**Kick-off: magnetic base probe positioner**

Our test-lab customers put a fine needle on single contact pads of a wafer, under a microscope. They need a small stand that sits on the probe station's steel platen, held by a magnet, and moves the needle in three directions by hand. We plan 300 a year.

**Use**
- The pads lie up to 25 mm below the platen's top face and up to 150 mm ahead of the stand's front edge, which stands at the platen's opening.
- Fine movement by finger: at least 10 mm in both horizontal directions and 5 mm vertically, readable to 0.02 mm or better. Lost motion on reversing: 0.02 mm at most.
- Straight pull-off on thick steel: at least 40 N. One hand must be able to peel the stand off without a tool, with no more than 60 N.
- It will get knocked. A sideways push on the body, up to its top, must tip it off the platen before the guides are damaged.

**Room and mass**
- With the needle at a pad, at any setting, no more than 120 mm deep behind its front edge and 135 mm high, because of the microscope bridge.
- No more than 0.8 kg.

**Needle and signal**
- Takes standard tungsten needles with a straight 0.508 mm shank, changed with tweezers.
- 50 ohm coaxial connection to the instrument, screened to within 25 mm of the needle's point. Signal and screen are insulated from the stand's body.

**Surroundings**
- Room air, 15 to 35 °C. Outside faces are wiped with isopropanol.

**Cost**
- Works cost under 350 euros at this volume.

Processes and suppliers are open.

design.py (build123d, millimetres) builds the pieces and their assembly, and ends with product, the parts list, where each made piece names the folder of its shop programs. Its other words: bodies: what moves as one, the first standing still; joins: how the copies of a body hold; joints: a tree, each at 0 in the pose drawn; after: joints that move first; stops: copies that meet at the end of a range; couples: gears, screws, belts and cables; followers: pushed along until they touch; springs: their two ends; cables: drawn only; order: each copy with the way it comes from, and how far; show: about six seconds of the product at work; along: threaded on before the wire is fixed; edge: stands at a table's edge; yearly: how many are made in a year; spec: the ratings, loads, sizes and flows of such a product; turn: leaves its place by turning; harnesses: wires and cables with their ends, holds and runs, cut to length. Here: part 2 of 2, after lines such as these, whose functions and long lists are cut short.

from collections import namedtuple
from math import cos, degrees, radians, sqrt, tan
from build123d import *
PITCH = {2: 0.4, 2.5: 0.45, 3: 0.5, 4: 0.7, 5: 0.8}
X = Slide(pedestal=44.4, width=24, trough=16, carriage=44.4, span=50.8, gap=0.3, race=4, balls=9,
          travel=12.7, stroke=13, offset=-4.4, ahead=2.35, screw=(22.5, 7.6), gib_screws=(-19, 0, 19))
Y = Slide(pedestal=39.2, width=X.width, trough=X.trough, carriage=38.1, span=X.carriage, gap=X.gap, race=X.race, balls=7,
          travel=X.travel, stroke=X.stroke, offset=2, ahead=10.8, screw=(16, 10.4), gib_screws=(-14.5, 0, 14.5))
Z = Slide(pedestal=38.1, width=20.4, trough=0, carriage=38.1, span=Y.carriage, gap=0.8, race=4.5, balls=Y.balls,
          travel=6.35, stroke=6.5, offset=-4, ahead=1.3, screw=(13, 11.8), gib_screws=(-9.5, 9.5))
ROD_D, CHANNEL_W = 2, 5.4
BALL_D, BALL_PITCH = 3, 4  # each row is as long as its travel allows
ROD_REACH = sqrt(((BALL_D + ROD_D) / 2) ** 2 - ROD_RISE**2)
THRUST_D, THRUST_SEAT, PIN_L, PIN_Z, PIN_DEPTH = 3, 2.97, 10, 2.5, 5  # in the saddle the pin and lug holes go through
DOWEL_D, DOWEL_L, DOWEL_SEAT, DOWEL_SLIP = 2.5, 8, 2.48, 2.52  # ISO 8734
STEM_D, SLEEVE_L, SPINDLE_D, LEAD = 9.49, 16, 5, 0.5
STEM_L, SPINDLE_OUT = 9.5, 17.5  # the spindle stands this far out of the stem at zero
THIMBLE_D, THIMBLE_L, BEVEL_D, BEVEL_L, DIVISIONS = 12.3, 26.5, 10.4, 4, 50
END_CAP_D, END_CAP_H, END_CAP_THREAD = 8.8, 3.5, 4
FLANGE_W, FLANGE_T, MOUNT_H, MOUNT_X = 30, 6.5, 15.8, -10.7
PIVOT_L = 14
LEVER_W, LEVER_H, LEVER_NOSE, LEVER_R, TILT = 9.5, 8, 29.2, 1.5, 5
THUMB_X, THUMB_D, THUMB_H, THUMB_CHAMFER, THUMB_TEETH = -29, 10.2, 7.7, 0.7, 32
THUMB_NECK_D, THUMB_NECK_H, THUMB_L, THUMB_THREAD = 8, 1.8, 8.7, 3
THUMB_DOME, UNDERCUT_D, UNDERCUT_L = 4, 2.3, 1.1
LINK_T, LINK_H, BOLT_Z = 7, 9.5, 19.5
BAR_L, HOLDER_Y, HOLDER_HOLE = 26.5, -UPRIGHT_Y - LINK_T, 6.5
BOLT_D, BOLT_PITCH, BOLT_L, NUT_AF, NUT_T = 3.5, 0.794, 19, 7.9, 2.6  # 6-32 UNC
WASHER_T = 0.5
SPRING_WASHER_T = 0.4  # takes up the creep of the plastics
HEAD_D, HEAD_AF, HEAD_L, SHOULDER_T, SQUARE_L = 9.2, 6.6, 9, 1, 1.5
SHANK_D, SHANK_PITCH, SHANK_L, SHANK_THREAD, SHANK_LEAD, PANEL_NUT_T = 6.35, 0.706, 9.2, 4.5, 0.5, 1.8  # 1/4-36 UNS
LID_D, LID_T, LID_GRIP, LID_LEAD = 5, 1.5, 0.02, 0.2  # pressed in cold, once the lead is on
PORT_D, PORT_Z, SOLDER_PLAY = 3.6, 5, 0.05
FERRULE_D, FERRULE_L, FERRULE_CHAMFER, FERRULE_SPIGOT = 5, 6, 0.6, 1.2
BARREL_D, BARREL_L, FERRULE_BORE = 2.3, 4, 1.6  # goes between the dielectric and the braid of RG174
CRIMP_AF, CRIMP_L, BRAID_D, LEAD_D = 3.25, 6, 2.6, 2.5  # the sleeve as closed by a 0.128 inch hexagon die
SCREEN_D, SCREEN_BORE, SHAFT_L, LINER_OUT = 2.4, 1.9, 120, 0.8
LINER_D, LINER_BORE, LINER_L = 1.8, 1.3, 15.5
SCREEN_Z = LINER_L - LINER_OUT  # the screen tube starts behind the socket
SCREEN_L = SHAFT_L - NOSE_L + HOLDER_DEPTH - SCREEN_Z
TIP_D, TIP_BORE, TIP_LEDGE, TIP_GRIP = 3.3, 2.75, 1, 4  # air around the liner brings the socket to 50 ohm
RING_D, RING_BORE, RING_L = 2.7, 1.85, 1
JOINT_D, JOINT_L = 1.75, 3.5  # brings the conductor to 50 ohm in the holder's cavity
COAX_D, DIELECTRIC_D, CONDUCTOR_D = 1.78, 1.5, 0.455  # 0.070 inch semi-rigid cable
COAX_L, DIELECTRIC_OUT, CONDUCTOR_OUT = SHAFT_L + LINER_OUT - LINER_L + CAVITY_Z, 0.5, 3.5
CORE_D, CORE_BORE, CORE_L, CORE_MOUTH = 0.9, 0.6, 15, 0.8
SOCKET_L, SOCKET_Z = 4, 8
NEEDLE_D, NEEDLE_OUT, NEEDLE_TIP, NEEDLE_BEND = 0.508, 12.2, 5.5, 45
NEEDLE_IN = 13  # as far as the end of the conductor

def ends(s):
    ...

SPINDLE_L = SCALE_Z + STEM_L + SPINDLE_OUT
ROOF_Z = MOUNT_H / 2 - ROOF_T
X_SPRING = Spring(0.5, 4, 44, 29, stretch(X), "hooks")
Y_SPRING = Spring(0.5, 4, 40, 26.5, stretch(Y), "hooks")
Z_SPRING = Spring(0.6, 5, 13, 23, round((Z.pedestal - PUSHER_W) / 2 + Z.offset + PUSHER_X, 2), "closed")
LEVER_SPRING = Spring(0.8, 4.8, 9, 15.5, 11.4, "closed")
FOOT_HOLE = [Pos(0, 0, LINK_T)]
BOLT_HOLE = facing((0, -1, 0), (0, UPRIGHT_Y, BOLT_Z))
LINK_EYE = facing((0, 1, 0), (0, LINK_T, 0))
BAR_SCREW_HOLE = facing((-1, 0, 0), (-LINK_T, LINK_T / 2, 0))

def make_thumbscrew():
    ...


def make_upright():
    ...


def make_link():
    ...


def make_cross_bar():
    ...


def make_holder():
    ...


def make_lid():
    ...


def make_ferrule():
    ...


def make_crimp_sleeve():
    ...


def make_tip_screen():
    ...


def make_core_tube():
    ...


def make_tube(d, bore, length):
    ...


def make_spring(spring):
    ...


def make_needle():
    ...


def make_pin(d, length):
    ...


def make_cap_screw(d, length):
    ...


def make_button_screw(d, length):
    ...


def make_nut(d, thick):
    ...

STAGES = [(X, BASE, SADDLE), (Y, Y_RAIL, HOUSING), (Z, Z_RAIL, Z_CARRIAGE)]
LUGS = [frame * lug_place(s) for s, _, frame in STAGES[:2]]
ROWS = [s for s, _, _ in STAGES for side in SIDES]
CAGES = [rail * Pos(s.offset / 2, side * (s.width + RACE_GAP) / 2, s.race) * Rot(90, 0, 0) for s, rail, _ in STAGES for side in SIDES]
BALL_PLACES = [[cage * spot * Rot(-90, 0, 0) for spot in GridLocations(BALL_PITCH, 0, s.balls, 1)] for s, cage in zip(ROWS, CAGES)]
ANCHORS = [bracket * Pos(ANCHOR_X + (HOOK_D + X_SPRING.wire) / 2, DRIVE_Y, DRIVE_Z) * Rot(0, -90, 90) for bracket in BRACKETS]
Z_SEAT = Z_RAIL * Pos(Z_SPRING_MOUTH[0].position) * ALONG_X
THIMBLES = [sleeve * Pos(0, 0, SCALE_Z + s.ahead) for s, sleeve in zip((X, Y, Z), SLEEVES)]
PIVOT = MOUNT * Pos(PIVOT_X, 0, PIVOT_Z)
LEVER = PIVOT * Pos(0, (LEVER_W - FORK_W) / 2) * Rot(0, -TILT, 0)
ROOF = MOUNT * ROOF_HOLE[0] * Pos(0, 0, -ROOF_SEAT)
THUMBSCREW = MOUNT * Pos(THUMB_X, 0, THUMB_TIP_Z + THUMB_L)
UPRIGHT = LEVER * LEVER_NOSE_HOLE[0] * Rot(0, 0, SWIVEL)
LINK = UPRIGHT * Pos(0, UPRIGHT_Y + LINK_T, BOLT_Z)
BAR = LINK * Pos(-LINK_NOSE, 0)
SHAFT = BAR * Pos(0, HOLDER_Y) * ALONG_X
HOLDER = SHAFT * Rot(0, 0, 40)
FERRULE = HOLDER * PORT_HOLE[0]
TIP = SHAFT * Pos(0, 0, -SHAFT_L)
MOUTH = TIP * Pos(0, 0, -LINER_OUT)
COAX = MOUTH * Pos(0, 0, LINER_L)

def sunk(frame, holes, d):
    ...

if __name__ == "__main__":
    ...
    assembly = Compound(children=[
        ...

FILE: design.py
        PIVOT * Rot(90, 0, 0) * Pos(0, 0, -PIVOT_L / 2) * make_pin(DOWEL_D, PIVOT_L),  # Pivot pin-1
        ROOF * make_spring(LEVER_SPRING),  # Lever spring-1
        THUMBSCREW * make_thumbscrew(),  # Thumbscrew-1
        UPRIGHT * make_upright(),  # Upright-1
        UPRIGHT * FOOT_HOLE[0] * make_tube(7, 3.2, WASHER_T),  # Washer-1
        UPRIGHT * FOOT_HOLE[0] * Pos(0, 0, WASHER_T) * make_tube(6, 3.2, SPRING_WASHER_T),  # Foot spring washer-1
        UPRIGHT * FOOT_HOLE[0] * Pos(0, 0, WASHER_T + SPRING_WASHER_T) * make_cap_screw(3, 14),  # Foot screw-1
        LINK * make_link(),  # Link-1
        sunk(UPRIGHT, BOLT_HOLE, BOLT_D)[0] * make_cap_screw(BOLT_D, BOLT_L),  # Link screw-1
        LINK * LINK_EYE[0] * make_tube(7, 3.7, SPRING_WASHER_T),  # Link spring washer-1
        LINK * LINK_EYE[0] * Pos(0, 0, SPRING_WASHER_T) * make_nut(BOLT_D, NUT_T),  # Link nut-1
        BAR * make_cross_bar(),  # Cross bar-1
        BAR * BAR_SCREW_HOLE[0] * make_tube(6, 3.2, SPRING_WASHER_T),  # Bar spring washer-1
        BAR * BAR_SCREW_HOLE[0] * Pos(0, 0, SPRING_WASHER_T) * make_button_screw(3, 16),  # Bar screw-1
        HOLDER * make_holder(),  # Holder-1
        SHAFT * Pos(0, 0, -LINK_T - SPRING_WASHER_T) * make_tube(9, HOLDER_HOLE, SPRING_WASHER_T),  # Holder spring washer-1
        SHAFT * Pos(0, 0, -LINK_T - SPRING_WASHER_T) * Rot(180, 0, 0) * make_nut(SHANK_D, PANEL_NUT_T),  # Holder nut-1
        HOLDER * Pos(0, 0, HEAD_L - LID_T) * make_lid(),  # Holder lid-1
        FERRULE * make_ferrule(),  # Ferrule-1
        FERRULE * Pos(0, 0, FERRULE_L) * make_tube(BRAID_D, BARREL_D, BARREL_L),  # Braid-1
        FERRULE * Pos(0, 0, FERRULE_L) * make_crimp_sleeve(),  # Crimp sleeve-1
        TIP * Pos(0, 0, SCREEN_Z) * make_tube(SCREEN_D, SCREEN_BORE, SCREEN_L),  # Screen tube-1
        TIP * make_tip_screen(),  # Tip screen-1
        TIP * make_tube(RING_D, RING_BORE, RING_L),  # Tip ring-1
        COAX * make_tube(COAX_D, DIELECTRIC_D, COAX_L),  # Coax jacket-1
        COAX * make_tube(DIELECTRIC_D, CONDUCTOR_D, COAX_L + DIELECTRIC_OUT),  # Coax dielectric-1
        MOUTH * Pos(0, 0, NEEDLE_IN) * make_pin(CONDUCTOR_D, LINER_L - NEEDLE_IN + COAX_L + CONDUCTOR_OUT),  # Coax conductor-1
        COAX * Pos(0, 0, COAX_L + DIELECTRIC_OUT) * make_tube(JOINT_D, CONDUCTOR_D + SOLDER_PLAY, JOINT_L),  # Joint sleeve-1
        MOUTH * make_tube(LINER_D, LINER_BORE, LINER_L),  # Liner-1
        MOUTH * Pos((NEEDLE_D - CORE_BORE) / 2, 0) * make_core_tube(),  # Core tube-1
        TIP * Rot(0, 0, 60) * Pos(-(TIP_D + CORE_D) / 2, 0, SOCKET_Z) * make_tube(CORE_D, CORE_BORE, SOCKET_L),  # Ground socket-1
        MOUTH * Pos(0, 0, -NEEDLE_OUT) * make_needle(),  # Needle-1
    ])


def made(material, finish, *names):
    return {name: {"folder": name.lower().replace(" ", "_"), "material": material, "finish": finish} for name in names}


def thread(male, d, pitch, start, end, x=0):
    return {"male": male, "d": d, "pitch": pitch, "from": [x, 0, start], "to": [x, 0, end]}


def head(s, sleeve, thimble):
    unit = {"bought": f"micrometer head 0-{s.stroke} mm, 0.01 mm, plain stem 9.5", "material": "steel", "finish": "satin chrome"}
    return {sleeve: {**unit, "grams": 10, "threads": [thread(False, SPINDLE_D, LEAD, -STEM_L, SLEEVE_L)]},
            thimble: {**unit, "grams": 20, "threads": [thread(True, SPINDLE_D, LEAD, SLEEVE_L, -SPINDLE_L),
                                                       thread(False, SPINDLE_D, LEAD, THIMBLE_L - END_CAP_THREAD - 1, THIMBLE_L)]}}


def copies(name, first, last):
    return [f"{name}-{k}" for k in range(first, last + 1)]


def at(frame, z=0):
    return list((frame * Pos(0, 0, z)).position)


def joint(name, kind, on, moves, frame, axis, span=None, **more):
    return {"name": name, "type": kind, "on": on, "moves": moves, "at": at(frame), "axis": axis, **({"range": span} if span else {}), **more}


def balls(row):
    before = sum(s.balls for s in ROWS[:row - 1])
    return copies("Ball", before + 1, before + ROWS[row - 1].balls)


def spin(row):
    """Degrees that a ball turns for each millimetre of its carriage."""
    return degrees((BALL_D + ROD_D) / (2 * BALL_D * ROD_REACH)) * (-1) ** (row + 1)


def axis_joints(n, name, fixed, moving, way):
    s, _, frame = STAGES[n]
    yield joint(f"{name} thimble", "screw", fixed, f"{name} thimble", THIMBLES[n], way, [360 * end / LEAD for end in (-s.ahead, s.stroke - s.ahead)], pitch=LEAD)
    yield joint(name, "slide", fixed, moving, frame * Pos(0, 0, s.race), way, ends(s))
    for row in (2 * n + 1, 2 * n + 2):
        yield joint(f"cage {row}", "slide", fixed, f"cage {row}", CAGES[row - 1], way, [end / 2 for end in ends(s)])
        for ball, place in zip(balls(row), BALL_PLACES[row - 1]):
            yield joint(ball.lower(), "hinge", f"cage {row}", ball.lower(), place, Plane(place).z_dir, sorted(end * spin(row) for end in ends(s)))


def rolling(row, drive, *race):
    """The balls of a row roll between the rods, and take their cage half as far as the carriage goes."""
    roll = {"drive": drive, "friction": True, "planet": True}
    return [{**roll, "follows": f"cage {row}", "ratio": 0.5, "between": [balls(row)[0], race[-1]]},
            *[{**roll, "follows": ball.lower(), "ratio": spin(row), "between": [ball, race[0]]} for ball in balls(row)]]


def put(way, *names):
    return {"put": list(names), "from": way, "travel": 60}


def group(name, first, *steps):
    return {"group": name, "steps": [{"put": [first]}, *steps]}


def caged(k, side):
    return group(f"row {k}", CAGE_NAMES[k - 1], put(side, *balls(k)))


def fitted(steps):
    return [name for step in steps for name in step.get("put") or fitted(step["steps"]) if name[0] != "@"]


def uncovered(screws, moving, shift):
    """A carriage is run along its slide to uncover the screws of a block."""
    return {**put(UP, *screws), "aside": {name: shift for name in moving}}


def underside(k, spring):
    """With the carriage on its back, the spring is hooked on in the open; it holds the bracket against the lug."""
    way = Plane(LUGS[k - 1]).x_dir
    return [group(f"lug {k}", f"Thrust lug-{k}", put(way, f"Thrust pin-{k}")), put(DOWN, f"@lug {k}"),
            put(DOWN, *copies("Pusher screw", 2 * k - 1, 2 * k), f"Hook pin-{k}"),
            group(f"bracket {k}", f"Bracket-{k}", put(-way, spring), put(DOWN, f"Anchor screw-{k}")),
            {"put": [f"@bracket {k}"], "path": [way * 2, [0, 0, -60]]}]


UP, DOWN, REAR, FRONT, FAR, NEAR = [0, 0, 1], [0, 0, -1], [1, 0, 0], [-1, 0, 0], [0, 1, 0], [0, -1, 0]
ARM_UP, ARM_FAR, ARM_REAR, PORT_WAY = Plane(LINK).z_dir, Plane(LINK).y_dir, Plane(LINK).x_dir, Plane(FERRULE).z_dir
RACES = [("x", "Long rod-1", "Long rod-6"), ("x", "Long rod-3"), ("y", "Middle rod-1", "Short rod-2"),
         ("y", "Middle rod-3"), ("z", "Short rod-5", "Short rod-10"), ("z", "Short rod-7")]
CAGE_NAMES = [*copies("Long cage", 1, 2), *copies("Cage", 1, 4)]
SEMI_RIGID = f"semi-rigid coax cable 50 ohm, {COAX_D} across, PTFE, cut and stripped"
COAX_PARTS = ["Coax jacket-1", "Coax dielectric-1", "Coax conductor-1"]
GIB_SCREWS = {"Saddle-1": copies("Long set screw", 1, 3), "Housing-1": copies("Set screw", 1, 3), "Z carriage-1": copies("Set screw", 6, 7)}
BLACK_SCREWS = {"Cup screw": "ISO4762 M5x10", "Block screw": "ISO4762 M2x10", "Pusher screw": "ISO4762 M2.5x8", "Mount screw": "ISO4762 M3x8",
                "Foot screw": "ISO4762 M3x14", "Plate screw": "ISO7380 M3x5", "Small plate screw": "ISO7380 M2.5x5", "Bar screw": "ISO7380 M3x16",
                "Short set screw": "ISO4026 M2.5x3", "Set screw": "ISO4026 M2.5x4", "Long set screw": "ISO4026 M2.5x8", "Collar screw": "ISO4026 M4x8",
                "Anchor screw": "ISO4762 M2x10"}
X_CARRIAGE = ["Saddle-1", *copies("Long rod", 5, 8), "Long gib-1", *copies("Saddle plate", 1, 2), *copies("Plate screw", 1, 4),
              "Thrust lug-1", "Thrust pin-1", *copies("Pusher screw", 1, 2), "Hook pin-1"]
TOWER = group("tower", "Housing-1", put(FRONT, *copies("Dowel", 1, 2)), put(FRONT, "Z pedestal-1"), put(FRONT, *copies("Block screw", 9, 12)),
              group("carriage", "Pusher-1", put(UP, "Thrust ball-1"), put(FRONT, "Z carriage-1"), put(FRONT, "Pusher screw-5"),
                    put(DOWN, "Carriage plate-1"), put(DOWN, *copies("Plate screw", 9, 10))), put(FRONT, "@carriage"),
              put(DOWN, "Z spring-1"), put(DOWN, "Pedestal plate-1"), put(DOWN, *copies("Small plate screw", 1, 2)),
              put(UP, "Short gib-2"), put(UP, *copies("Short rod", 5, 12)), caged(5, FAR), put(UP, "@row 5"), caged(6, FAR), put(UP, "@row 6"),
              put(UP, "Carriage plate-2"), put(UP, *copies("Plate screw", 11, 12)), put(UP, "Pedestal plate-2"), put(UP, *copies("Small plate screw", 3, 4)),
              put(FAR, *copies("Set screw", 6, 7)), *underside(2, "Y spring-1"))

product = {
    "name": "Magnetic base probe positioner",
    "yearly": 300,
    "spec": {"size": [311, 106, 117], "grams": 650, "range_c": [15, 35],
             "mates": [["Cup-1", "steel platen", [0, 0, 0], DOWN], ["Core tube-1", "probe needle socket", at(MOUTH), -ARM_REAR]],
             "work": [{"drive": f"{name} thimble", "by": "finger", "out": name, "travel": s.travel} for name, s in zip("xyz", (X, Y, Z))]},
    "pieces": {
        **made("aluminium 6061-T6", "black anodised", "Base", "Saddle", "Housing", "Z pedestal", "Z carriage", "Pusher",
               "Thrust lug", "Bracket", "End block", "Collar", "Lever"),
        **made("steel DC01", "blackened steel", "Saddle plate", "Housing plate", "Carriage plate", "Pedestal plate"),
        **made("steel DC01", "nickel", "Cup"),
        **made("acetal (POM)", "white plastic", "Long cage", "Cage", "Upright", "Plunger"),
        **made("PA6 cast", "#e6e2c8 plastic", "Link", "Cross bar"),
        **made("stainless spring steel 301", "stainless steel", "Long gib", "Short gib", "X spring", "Y spring", "Z spring", "Lever spring", "Plunger spring"),
        **made("brass C360", "nickel", "Holder", "Holder lid", "Ferrule", "Joint sleeve", "Tip screen"),
        **made("copper", "#3a2c26 oxidised copper", "Screen tube"),  # left bare, and dark only once it has tarnished
        **made("PET", "black plastic", "Label"),
        **made("PEEK", "#cfc3a8 plastic", "Liner", "Tip ring"),
        **made("nickel silver", "nickel silver", "Core tube", "Ground socket"),
        **head(X, "Sleeve", "Thimble"),
        **head(Z, "Z sleeve", "Z thimble"),
        **{name: {"bought": size, "finish": "blackened steel"} for name, size in BLACK_SCREWS.items()},
        **{name: {"bought": f"hardened ground rod {ROD_D} x {int(s.pedestal)}, 440C, 58 HRC", "material": "stainless steel 440C", "finish": "ground steel", "grams": 1}
           for name, s in (("Long rod", X), ("Middle rod", Y), ("Short rod", Z))},
        **{name: {"bought": f"hardened dowel pin {d} m6 x {length}, steel, ISO 8734", "material": "hardened steel, 60 HRC",
                  "finish": "ground steel", "grams": grams}
           for name, d, length, grams in (("Thrust pin", THRUST_D, PIN_L, 0.55), ("Anvil", THRUST_D, LEVER_H, 0.44),
                                          ("Dowel", DOWEL_D, DOWEL_L, 0.2), ("Pivot pin", DOWEL_D, PIVOT_L, 0.35))},
        "Hook pin": {"bought": "grooved pin with neck 2 x 10, steel, DIN 1469", "material": "steel", "finish": "steel", "grams": 0.24},
        "Mount": {"folder": "mount", "material": "aluminium 6061-T6", "finish": "black anodised",
                  "threads": [thread(False, THUMB_THREAD, PITCH[THUMB_THREAD], ROOF_Z, MOUNT_H / 2, THUMB_X)]},
        "Thumbscrew": {"folder": "thumbscrew", "material": "stainless steel 303", "finish": "stainless steel",
                       "threads": [thread(True, THUMB_THREAD, PITCH[THUMB_THREAD], -UNDERCUT_L, -THUMB_L)]},
        "Ball": {"bought": "BALL 3"},
        "Thrust ball": {"bought": "BALL 3"},
        "Washer": {"bought": "ISO7089 M3"},
        **{name: {"bought": f"curved spring washer {size} x {SPRING_WASHER_T}", "material": "spring steel", "finish": "blackened steel", "grams": grams}
           for name, size, grams in (("Foot spring washer", "DIN 137 A, 3.2 x 6", 0.06), ("Link spring washer", "DIN 137 A, 3.7 x 7", 0.09),
                                     ("Bar spring washer", "DIN 137 A, 3.2 x 6", 0.06), ("Holder spring washer", "1/4 inch, 6.5 x 9", 0.1))},
        "Coax jacket": {"bought": SEMI_RIGID, "material": "copper", "finish": "copper", "grams": 0.69},
        "Coax dielectric": {"bought": SEMI_RIGID, "material": "PTFE", "finish": "white plastic", "grams": 0.38},
        "Coax conductor": {"bought": SEMI_RIGID, "material": "copper", "finish": "silver", "grams": 0.16},
        "Braid": {"bought": "copper braid of the lead, flared 4 long", "material": "copper", "finish": "tin", "grams": 0.04},  # comes with the lead
        "Crimp sleeve": {"bought": "annealed crimp sleeve for RG174, 6 long", "material": "copper", "finish": "nickel", "grams": 0.2},
        "End cap": {"bought": "end cap of a micrometer head", "material": "steel", "finish": "satin chrome", "grams": 2,
                    "threads": [thread(True, SPINDLE_D, LEAD, 0, -END_CAP_THREAD)]},  # comes with its head
        "Magnet": {"bought": "ferrite ring magnet 32 x 18 x 6, magnetised along", "material": "hard ferrite", "finish": "blackened grey ferrite", "grams": 16},
        "Link screw": {"bought": "socket cap screw 6-32 UNC x 3/4", "material": "steel", "finish": "zinc steel", "grams": 1.7,
                       "threads": [thread(True, BOLT_D, BOLT_PITCH, 0, -BOLT_L)]},
        "Link nut": {"bought": "hexagon nut 6-32 UNC", "material": "stainless steel", "finish": "stainless steel", "grams": 0.9,
                     "threads": [thread(False, BOLT_D, BOLT_PITCH, 0, NUT_T)]},
        "Holder nut": {"bought": "thin panel nut 1/4-36, hexagon 7.9, 1.8 thick, brass", "material": "brass", "finish": "nickel", "grams": 0.39,
                       "threads": [thread(False, SHANK_D, SHANK_PITCH, 0, PANEL_NUT_T)]},
        "Needle": {"bought": "tungsten probe needle 0.508 x 32, straight shank, point bent 45 degrees", "material": "tungsten", "finish": "steel", "grams": 0.11},
    },
    "bodies": {
        "base": ["Base-1"],
        "saddle": [*X_CARRIAGE, *copies("Long set screw", 1, 3), *copies("Middle rod", 1, 4), "Bracket-2", "Anchor screw-2", "End block-2",
                   *copies("Block screw", 3, 4), *copies("Block screw", 7, 8), "Sleeve-2", "Short set screw-2", "Y spring-1"],
        "housing": ["Housing-1", "Label-1", *copies("Short rod", 1, 8), "Short gib-1", *copies("Set screw", 1, 5), *copies("Housing plate", 1, 2),
                    *copies("Plate screw", 5, 8), "Thrust lug-2", "Thrust pin-2", *copies("Pusher screw", 3, 4), "Hook pin-2",
                    "Z pedestal-1", *copies("Dowel", 1, 2), *copies("Block screw", 9, 12), *copies("Pedestal plate", 1, 2),
                    *copies("Small plate screw", 1, 4), "Collar-1", *copies("Collar screw", 1, 2), "Z sleeve-1", "Z spring-1"],
        "carriage": ["Z carriage-1", *copies("Short rod", 9, 12), "Short gib-2", *copies("Set screw", 6, 7), *copies("Carriage plate", 1, 2),
                     *copies("Plate screw", 9, 12), "Pusher-1", "Thrust ball-1", "Pusher screw-5", "Mount-1", *copies("Mount screw", 1, 2),
                     "Pivot pin-1", "Lever spring-1"],
        "lever": ["Lever-1", "Anvil-1", "Plunger spring-1", "Plunger-1", "Foot screw-1", "Foot spring washer-1", "Washer-1"],
        "upright": ["Upright-1", "Link screw-1", "Link spring washer-1", "Link nut-1"],
        "link": ["Link-1", "Cross bar-1", "Bar spring washer-1", "Bar screw-1"],
        "holder": ["Holder-1", "Holder spring washer-1", "Holder nut-1", "Holder lid-1", "Ferrule-1", "Braid-1", "Crimp sleeve-1",
                   "Screen tube-1", "Tip screen-1", "Tip ring-1", *COAX_PARTS, "Joint sleeve-1", "Liner-1", "Core tube-1", "Ground socket-1"],
        "needle": ["Needle-1"],
        "thumbscrew": ["Thumbscrew-1"],
        "x thimble": ["Thimble-1"],
        "y thimble": ["Thimble-2", "End cap-1"],
        "z thimble": ["Z thimble-1", "End cap-2"],
        **{f"cage {k}": [name] for k, name in enumerate(CAGE_NAMES, 1)},
        **{name.lower(): [name] for k in range(1, 7) for name in balls(k)},
    },
    "joins": [
        ["Magnet-1", "Cup-1", "glue"], ["Label-1", "Housing-1", "glue"],
        *[[screw, member, "glue"] for member, screws in GIB_SCREWS.items() for screw in screws],  # weak thread lock, which a key still turns
        ["Thrust pin-1", "Thrust lug-1", "press"], ["Hook pin-1", "Saddle-1", "press"],
        ["Thrust pin-2", "Thrust lug-2", "press"], ["Hook pin-2", "Housing-1", "press"],
        ["Dowel-1", "Housing-1", "press"], ["Dowel-2", "Housing-1", "press"],
        ["Thrust ball-1", "Pusher-1", "press"], ["Pivot pin-1", "Mount-1", "press"], ["Anvil-1", "Lever-1", "press"],
        ["Core tube-1", "Coax conductor-1", "solder"], ["Ground socket-1", "Tip screen-1", "solder"],
        ["Tip screen-1", "Screen tube-1", "solder"], ["Joint sleeve-1", "Coax conductor-1", "solder"],
        *[[name, "Holder-1", "solder"] for name in ("Screen tube-1", "Ferrule-1")], ["Coax jacket-1", "Screen tube-1", "solder"],  # in one heat
        ["Core tube-1", "Liner-1", "glue"], ["Liner-1", "Tip screen-1", "glue"],  # the liner is filled with epoxy
        ["Tip ring-1", "Tip screen-1", "glue"], ["Tip ring-1", "Liner-1", "glue"],
        ["Braid-1", "Ferrule-1", "crimp"], ["Crimp sleeve-1", "Braid-1", "crimp"], ["Holder lid-1", "Holder-1", "press"],
    ],
    "joints": [
        *axis_joints(0, "x", "base", "saddle", REAR),
        *axis_joints(1, "y", "saddle", "housing", NEAR),
        *axis_joints(2, "z", "housing", "carriage", UP),
        joint("thumbscrew", "screw", "carriage", "thumbscrew", THUMBSCREW, UP, [-540, 5760], pitch=PITCH[THUMB_THREAD], comes_out=True),
        joint("tilt", "hinge", "carriage", "lever", LEVER, FAR, [-5, 8.5]),
        # The arm is set with its screws eased, and with the lead rolled to the top
        joint("swivel", "hinge", "lever", "upright", UPRIGHT, ARM_UP, [-20, 144], after={"roll": -180}, holds_by=["Washer-1", "Upright-1"]),
        joint("pitch", "hinge", "upright", "link", LINK, ARM_FAR, [-44, 145], after={"roll": -180}, holds_by=["Link spring washer-1", "Link-1"]),
        joint("roll", "hinge", "link", "holder", SHAFT, ARM_REAR, [-282, 22], holds_by=["Holder spring washer-1", "Cross bar-1"]),
        joint("needle", "turn-slide", "holder", "needle", MOUTH, -ARM_REAR, {"slide": [0, NEEDLE_IN], "turn": [-180, 180]},
              comes_out=True, holds_by=["Needle-1", "Core tube-1"]),
    ],
    "stops": [
        {"joint": "x", "at": ends(X)[0], "between": ["Hook pin-1", "End block-1"]},
        {"joint": "x", "at": ends(X)[1], "between": ["Thrust lug-1", "Bracket-1"]},
        {"joint": "y", "at": ends(Y)[0], "between": ["Hook pin-2", "End block-2"]},
        {"joint": "y", "at": ends(Y)[1], "between": ["Thrust lug-2", "Bracket-2"]},
        *[{"joint": "z", "at": end, "between": ["Pusher-1", "Z pedestal-1"]} for end in ends(Z)],
    ],
    "followers": [
        {"joint": "x", "between": ["Thrust pin-1", "Thimble-1"], "toward": 1},
        {"joint": "y", "between": ["Thrust pin-2", "Thimble-2"], "toward": 1},
        {"joint": "z", "between": ["Thrust ball-1", "Z thimble-1"], "toward": 1},
        {"joint": "tilt", "between": ["Anvil-1", "Thumbscrew-1"], "toward": 1},
    ],
    "couples": [couple for row, race in enumerate(RACES, 1) for couple in rolling(row, *race)],
    "springs": [{"copy": copy, "from": [fixed, at(frame)], "to": [moving, at(frame, spring.fitted_length)]} for copy, spring, frame, fixed, moving in (
        ("X spring-1", X_SPRING, ANCHORS[0], "base", "saddle"), ("Y spring-1", Y_SPRING, ANCHORS[1], "saddle", "housing"),
        ("Z spring-1", Z_SPRING, Z_SEAT, "housing", "carriage"), ("Lever spring-1", LEVER_SPRING, ROOF, "carriage", "lever"))],
    "harnesses": [{
        "name": "Lead",
        "after": "Crimp sleeve-1",
        "ends": {"centre": {"on": "Joint sleeve-1", "by": "solder", "at": at(FERRULE, (JOINT_D - HEAD_AF) / 2), "out": PORT_WAY},
                 "jacket": {"on": "Braid-1", "by": "strip", "at": at(FERRULE, FERRULE_L + BARREL_L), "along": PORT_WAY},
                 "meter": {"by": "open", "at": [-100, 140, 70], "out": [0, -1, 0]}},  # goes on to a plug at the instrument
        "runs": [["centre", 12, "jacket"], ["jacket", 260, [-102, 30, 42], "meter"]],
        "wires": [["SIGNAL", "centre.1", "jacket.1", "AWG26 white", 0.5]],
        "cables": [{"kind": "black coax cable RG174, 50 ohm", "d": LEAD_D, "from": "jacket", "to": "meter", "cores": [["SIGNAL", "1", "1", "white", 0.5]]}],
    }],
    "order": [
        {"put": ["Base-1"]}, group("saddle", "Saddle-1", *underside(1, "X spring-1")), put(UP, "@saddle"), put(UP, *copies("Block screw", 1, 2)),
        put(FRONT, "Long gib-1"), put(FRONT, *copies("Long rod", 1, 8)), caged(1, FAR), put(FRONT, "@row 1"), caged(2, FAR), put(FRONT, "@row 2"),
        put(UP, "Saddle plate-1", "Saddle plate-2"), put(FRONT, *copies("Plate screw", 1, 2)), put(REAR, *copies("Plate screw", 3, 4)),
        put(FRONT, "End block-1"), uncovered(copies("Block screw", 5, 6), X_CARRIAGE, [6, 0, 0]), put(FAR, *copies("Long set screw", 1, 3)),
        TOWER, put(UP, "@tower"), uncovered(copies("Block screw", 3, 4), fitted([TOWER])[:-3], [0, 3, 0]),
        put(FAR, "Short gib-1"), put(FAR, *copies("Middle rod", 1, 4), *copies("Short rod", 1, 4)),
        caged(3, REAR), put(FAR, "@row 3"), caged(4, REAR), put(FAR, "@row 4"),
        put(UP, "Housing plate-1", "Housing plate-2"), put(FAR, *copies("Plate screw", 5, 6)), put(NEAR, *copies("Plate screw", 7, 8)),
        put(FAR, "End block-2"), put(UP, *copies("Block screw", 7, 8)), put(REAR, *copies("Set screw", 1, 3)),
        put(REAR, "Sleeve-1", "Thimble-1"), put(NEAR, "Sleeve-2", "Thimble-2"), put(NEAR, "End cap-1"), put(UP, *copies("Short set screw", 1, 2)),
        put(UP, "Collar-1"), put(FAR, "Collar screw-1"), put(NEAR, "Collar screw-2"),
        put(UP, "Z sleeve-1", "Z thimble-1"), put(UP, "End cap-2"), put([1, -1, 0], "Set screw-4"), put([1, 1, 0], "Set screw-5"), put([1, 0, 1], "Label-1"),
        group("magnet", "Cup-1", put(DOWN, "Magnet-1")), put(DOWN, "@magnet"), put(DOWN, "Cup screw-1"),
        group("mount", "Mount-1", put(DOWN, "Lever spring-1"),
              group("lever", "Lever-1", put(ARM_UP, "Anvil-1"), put(FAR, "Plunger spring-1"), put(FAR, "Plunger-1")),
              put(DOWN, "@lever"), put(FAR, "Pivot pin-1"), put(UP, "Thumbscrew-1")),
        put(FRONT, "@mount"), put(FRONT, *copies("Mount screw", 1, 2)),
        put(ARM_UP, "Upright-1"), put(ARM_UP, "Washer-1"), put(ARM_UP, "Foot spring washer-1"), put(ARM_UP, "Foot screw-1"), put(-ARM_FAR, "Link screw-1"),
        group("holder", "Holder-1", put(-ARM_REAR, "Screen tube-1"), put(-ARM_REAR, "Tip screen-1"), put(ARM_UP, "Ground socket-1"), put(PORT_WAY, "Ferrule-1"),
              {"group": "line", "steps": [{"put": COAX_PARTS}, put(-ARM_REAR, "Core tube-1"), put(ARM_REAR, "Joint sleeve-1")]}, {**put(ARM_REAR, "@line"), "travel": 140},
              put(-ARM_REAR, "Liner-1"), put(-ARM_REAR, "Tip ring-1"), put(PORT_WAY, "Braid-1"), put(PORT_WAY, "Crimp sleeve-1"), put(ARM_REAR, "Holder lid-1"),
              *[{**put(-ARM_REAR, name), "travel": 130} for name in ("Cross bar-1", "Holder spring washer-1", "Holder nut-1")],
              put(ARM_REAR, "Link-1"), put(-ARM_REAR, "Bar spring washer-1"), put(-ARM_REAR, "Bar screw-1")),
        put(ARM_FAR, "@holder"), put(ARM_FAR, "Link spring washer-1"), put(ARM_FAR, "Link nut-1"), put(-ARM_REAR, "Needle-1"),
    ],
    "show": [
        {"move": {"roll": -180, "z thimble": 2880}, "seconds": 1},
        {"move": {"pitch": -22}, "seconds": 1},
        {"move": {"x thimble": 6480}, "seconds": 1.2},
        {"move": {"y thimble": -5760}, "seconds": 1.2},
        {"move": {"thumbscrew": -400}, "seconds": 0.8},
        {"move": {"z thimble": -720}, "seconds": 1.2},
    ],
    "edge": [-1, 0, 60],  # the arm reaches down through the platen's opening
}
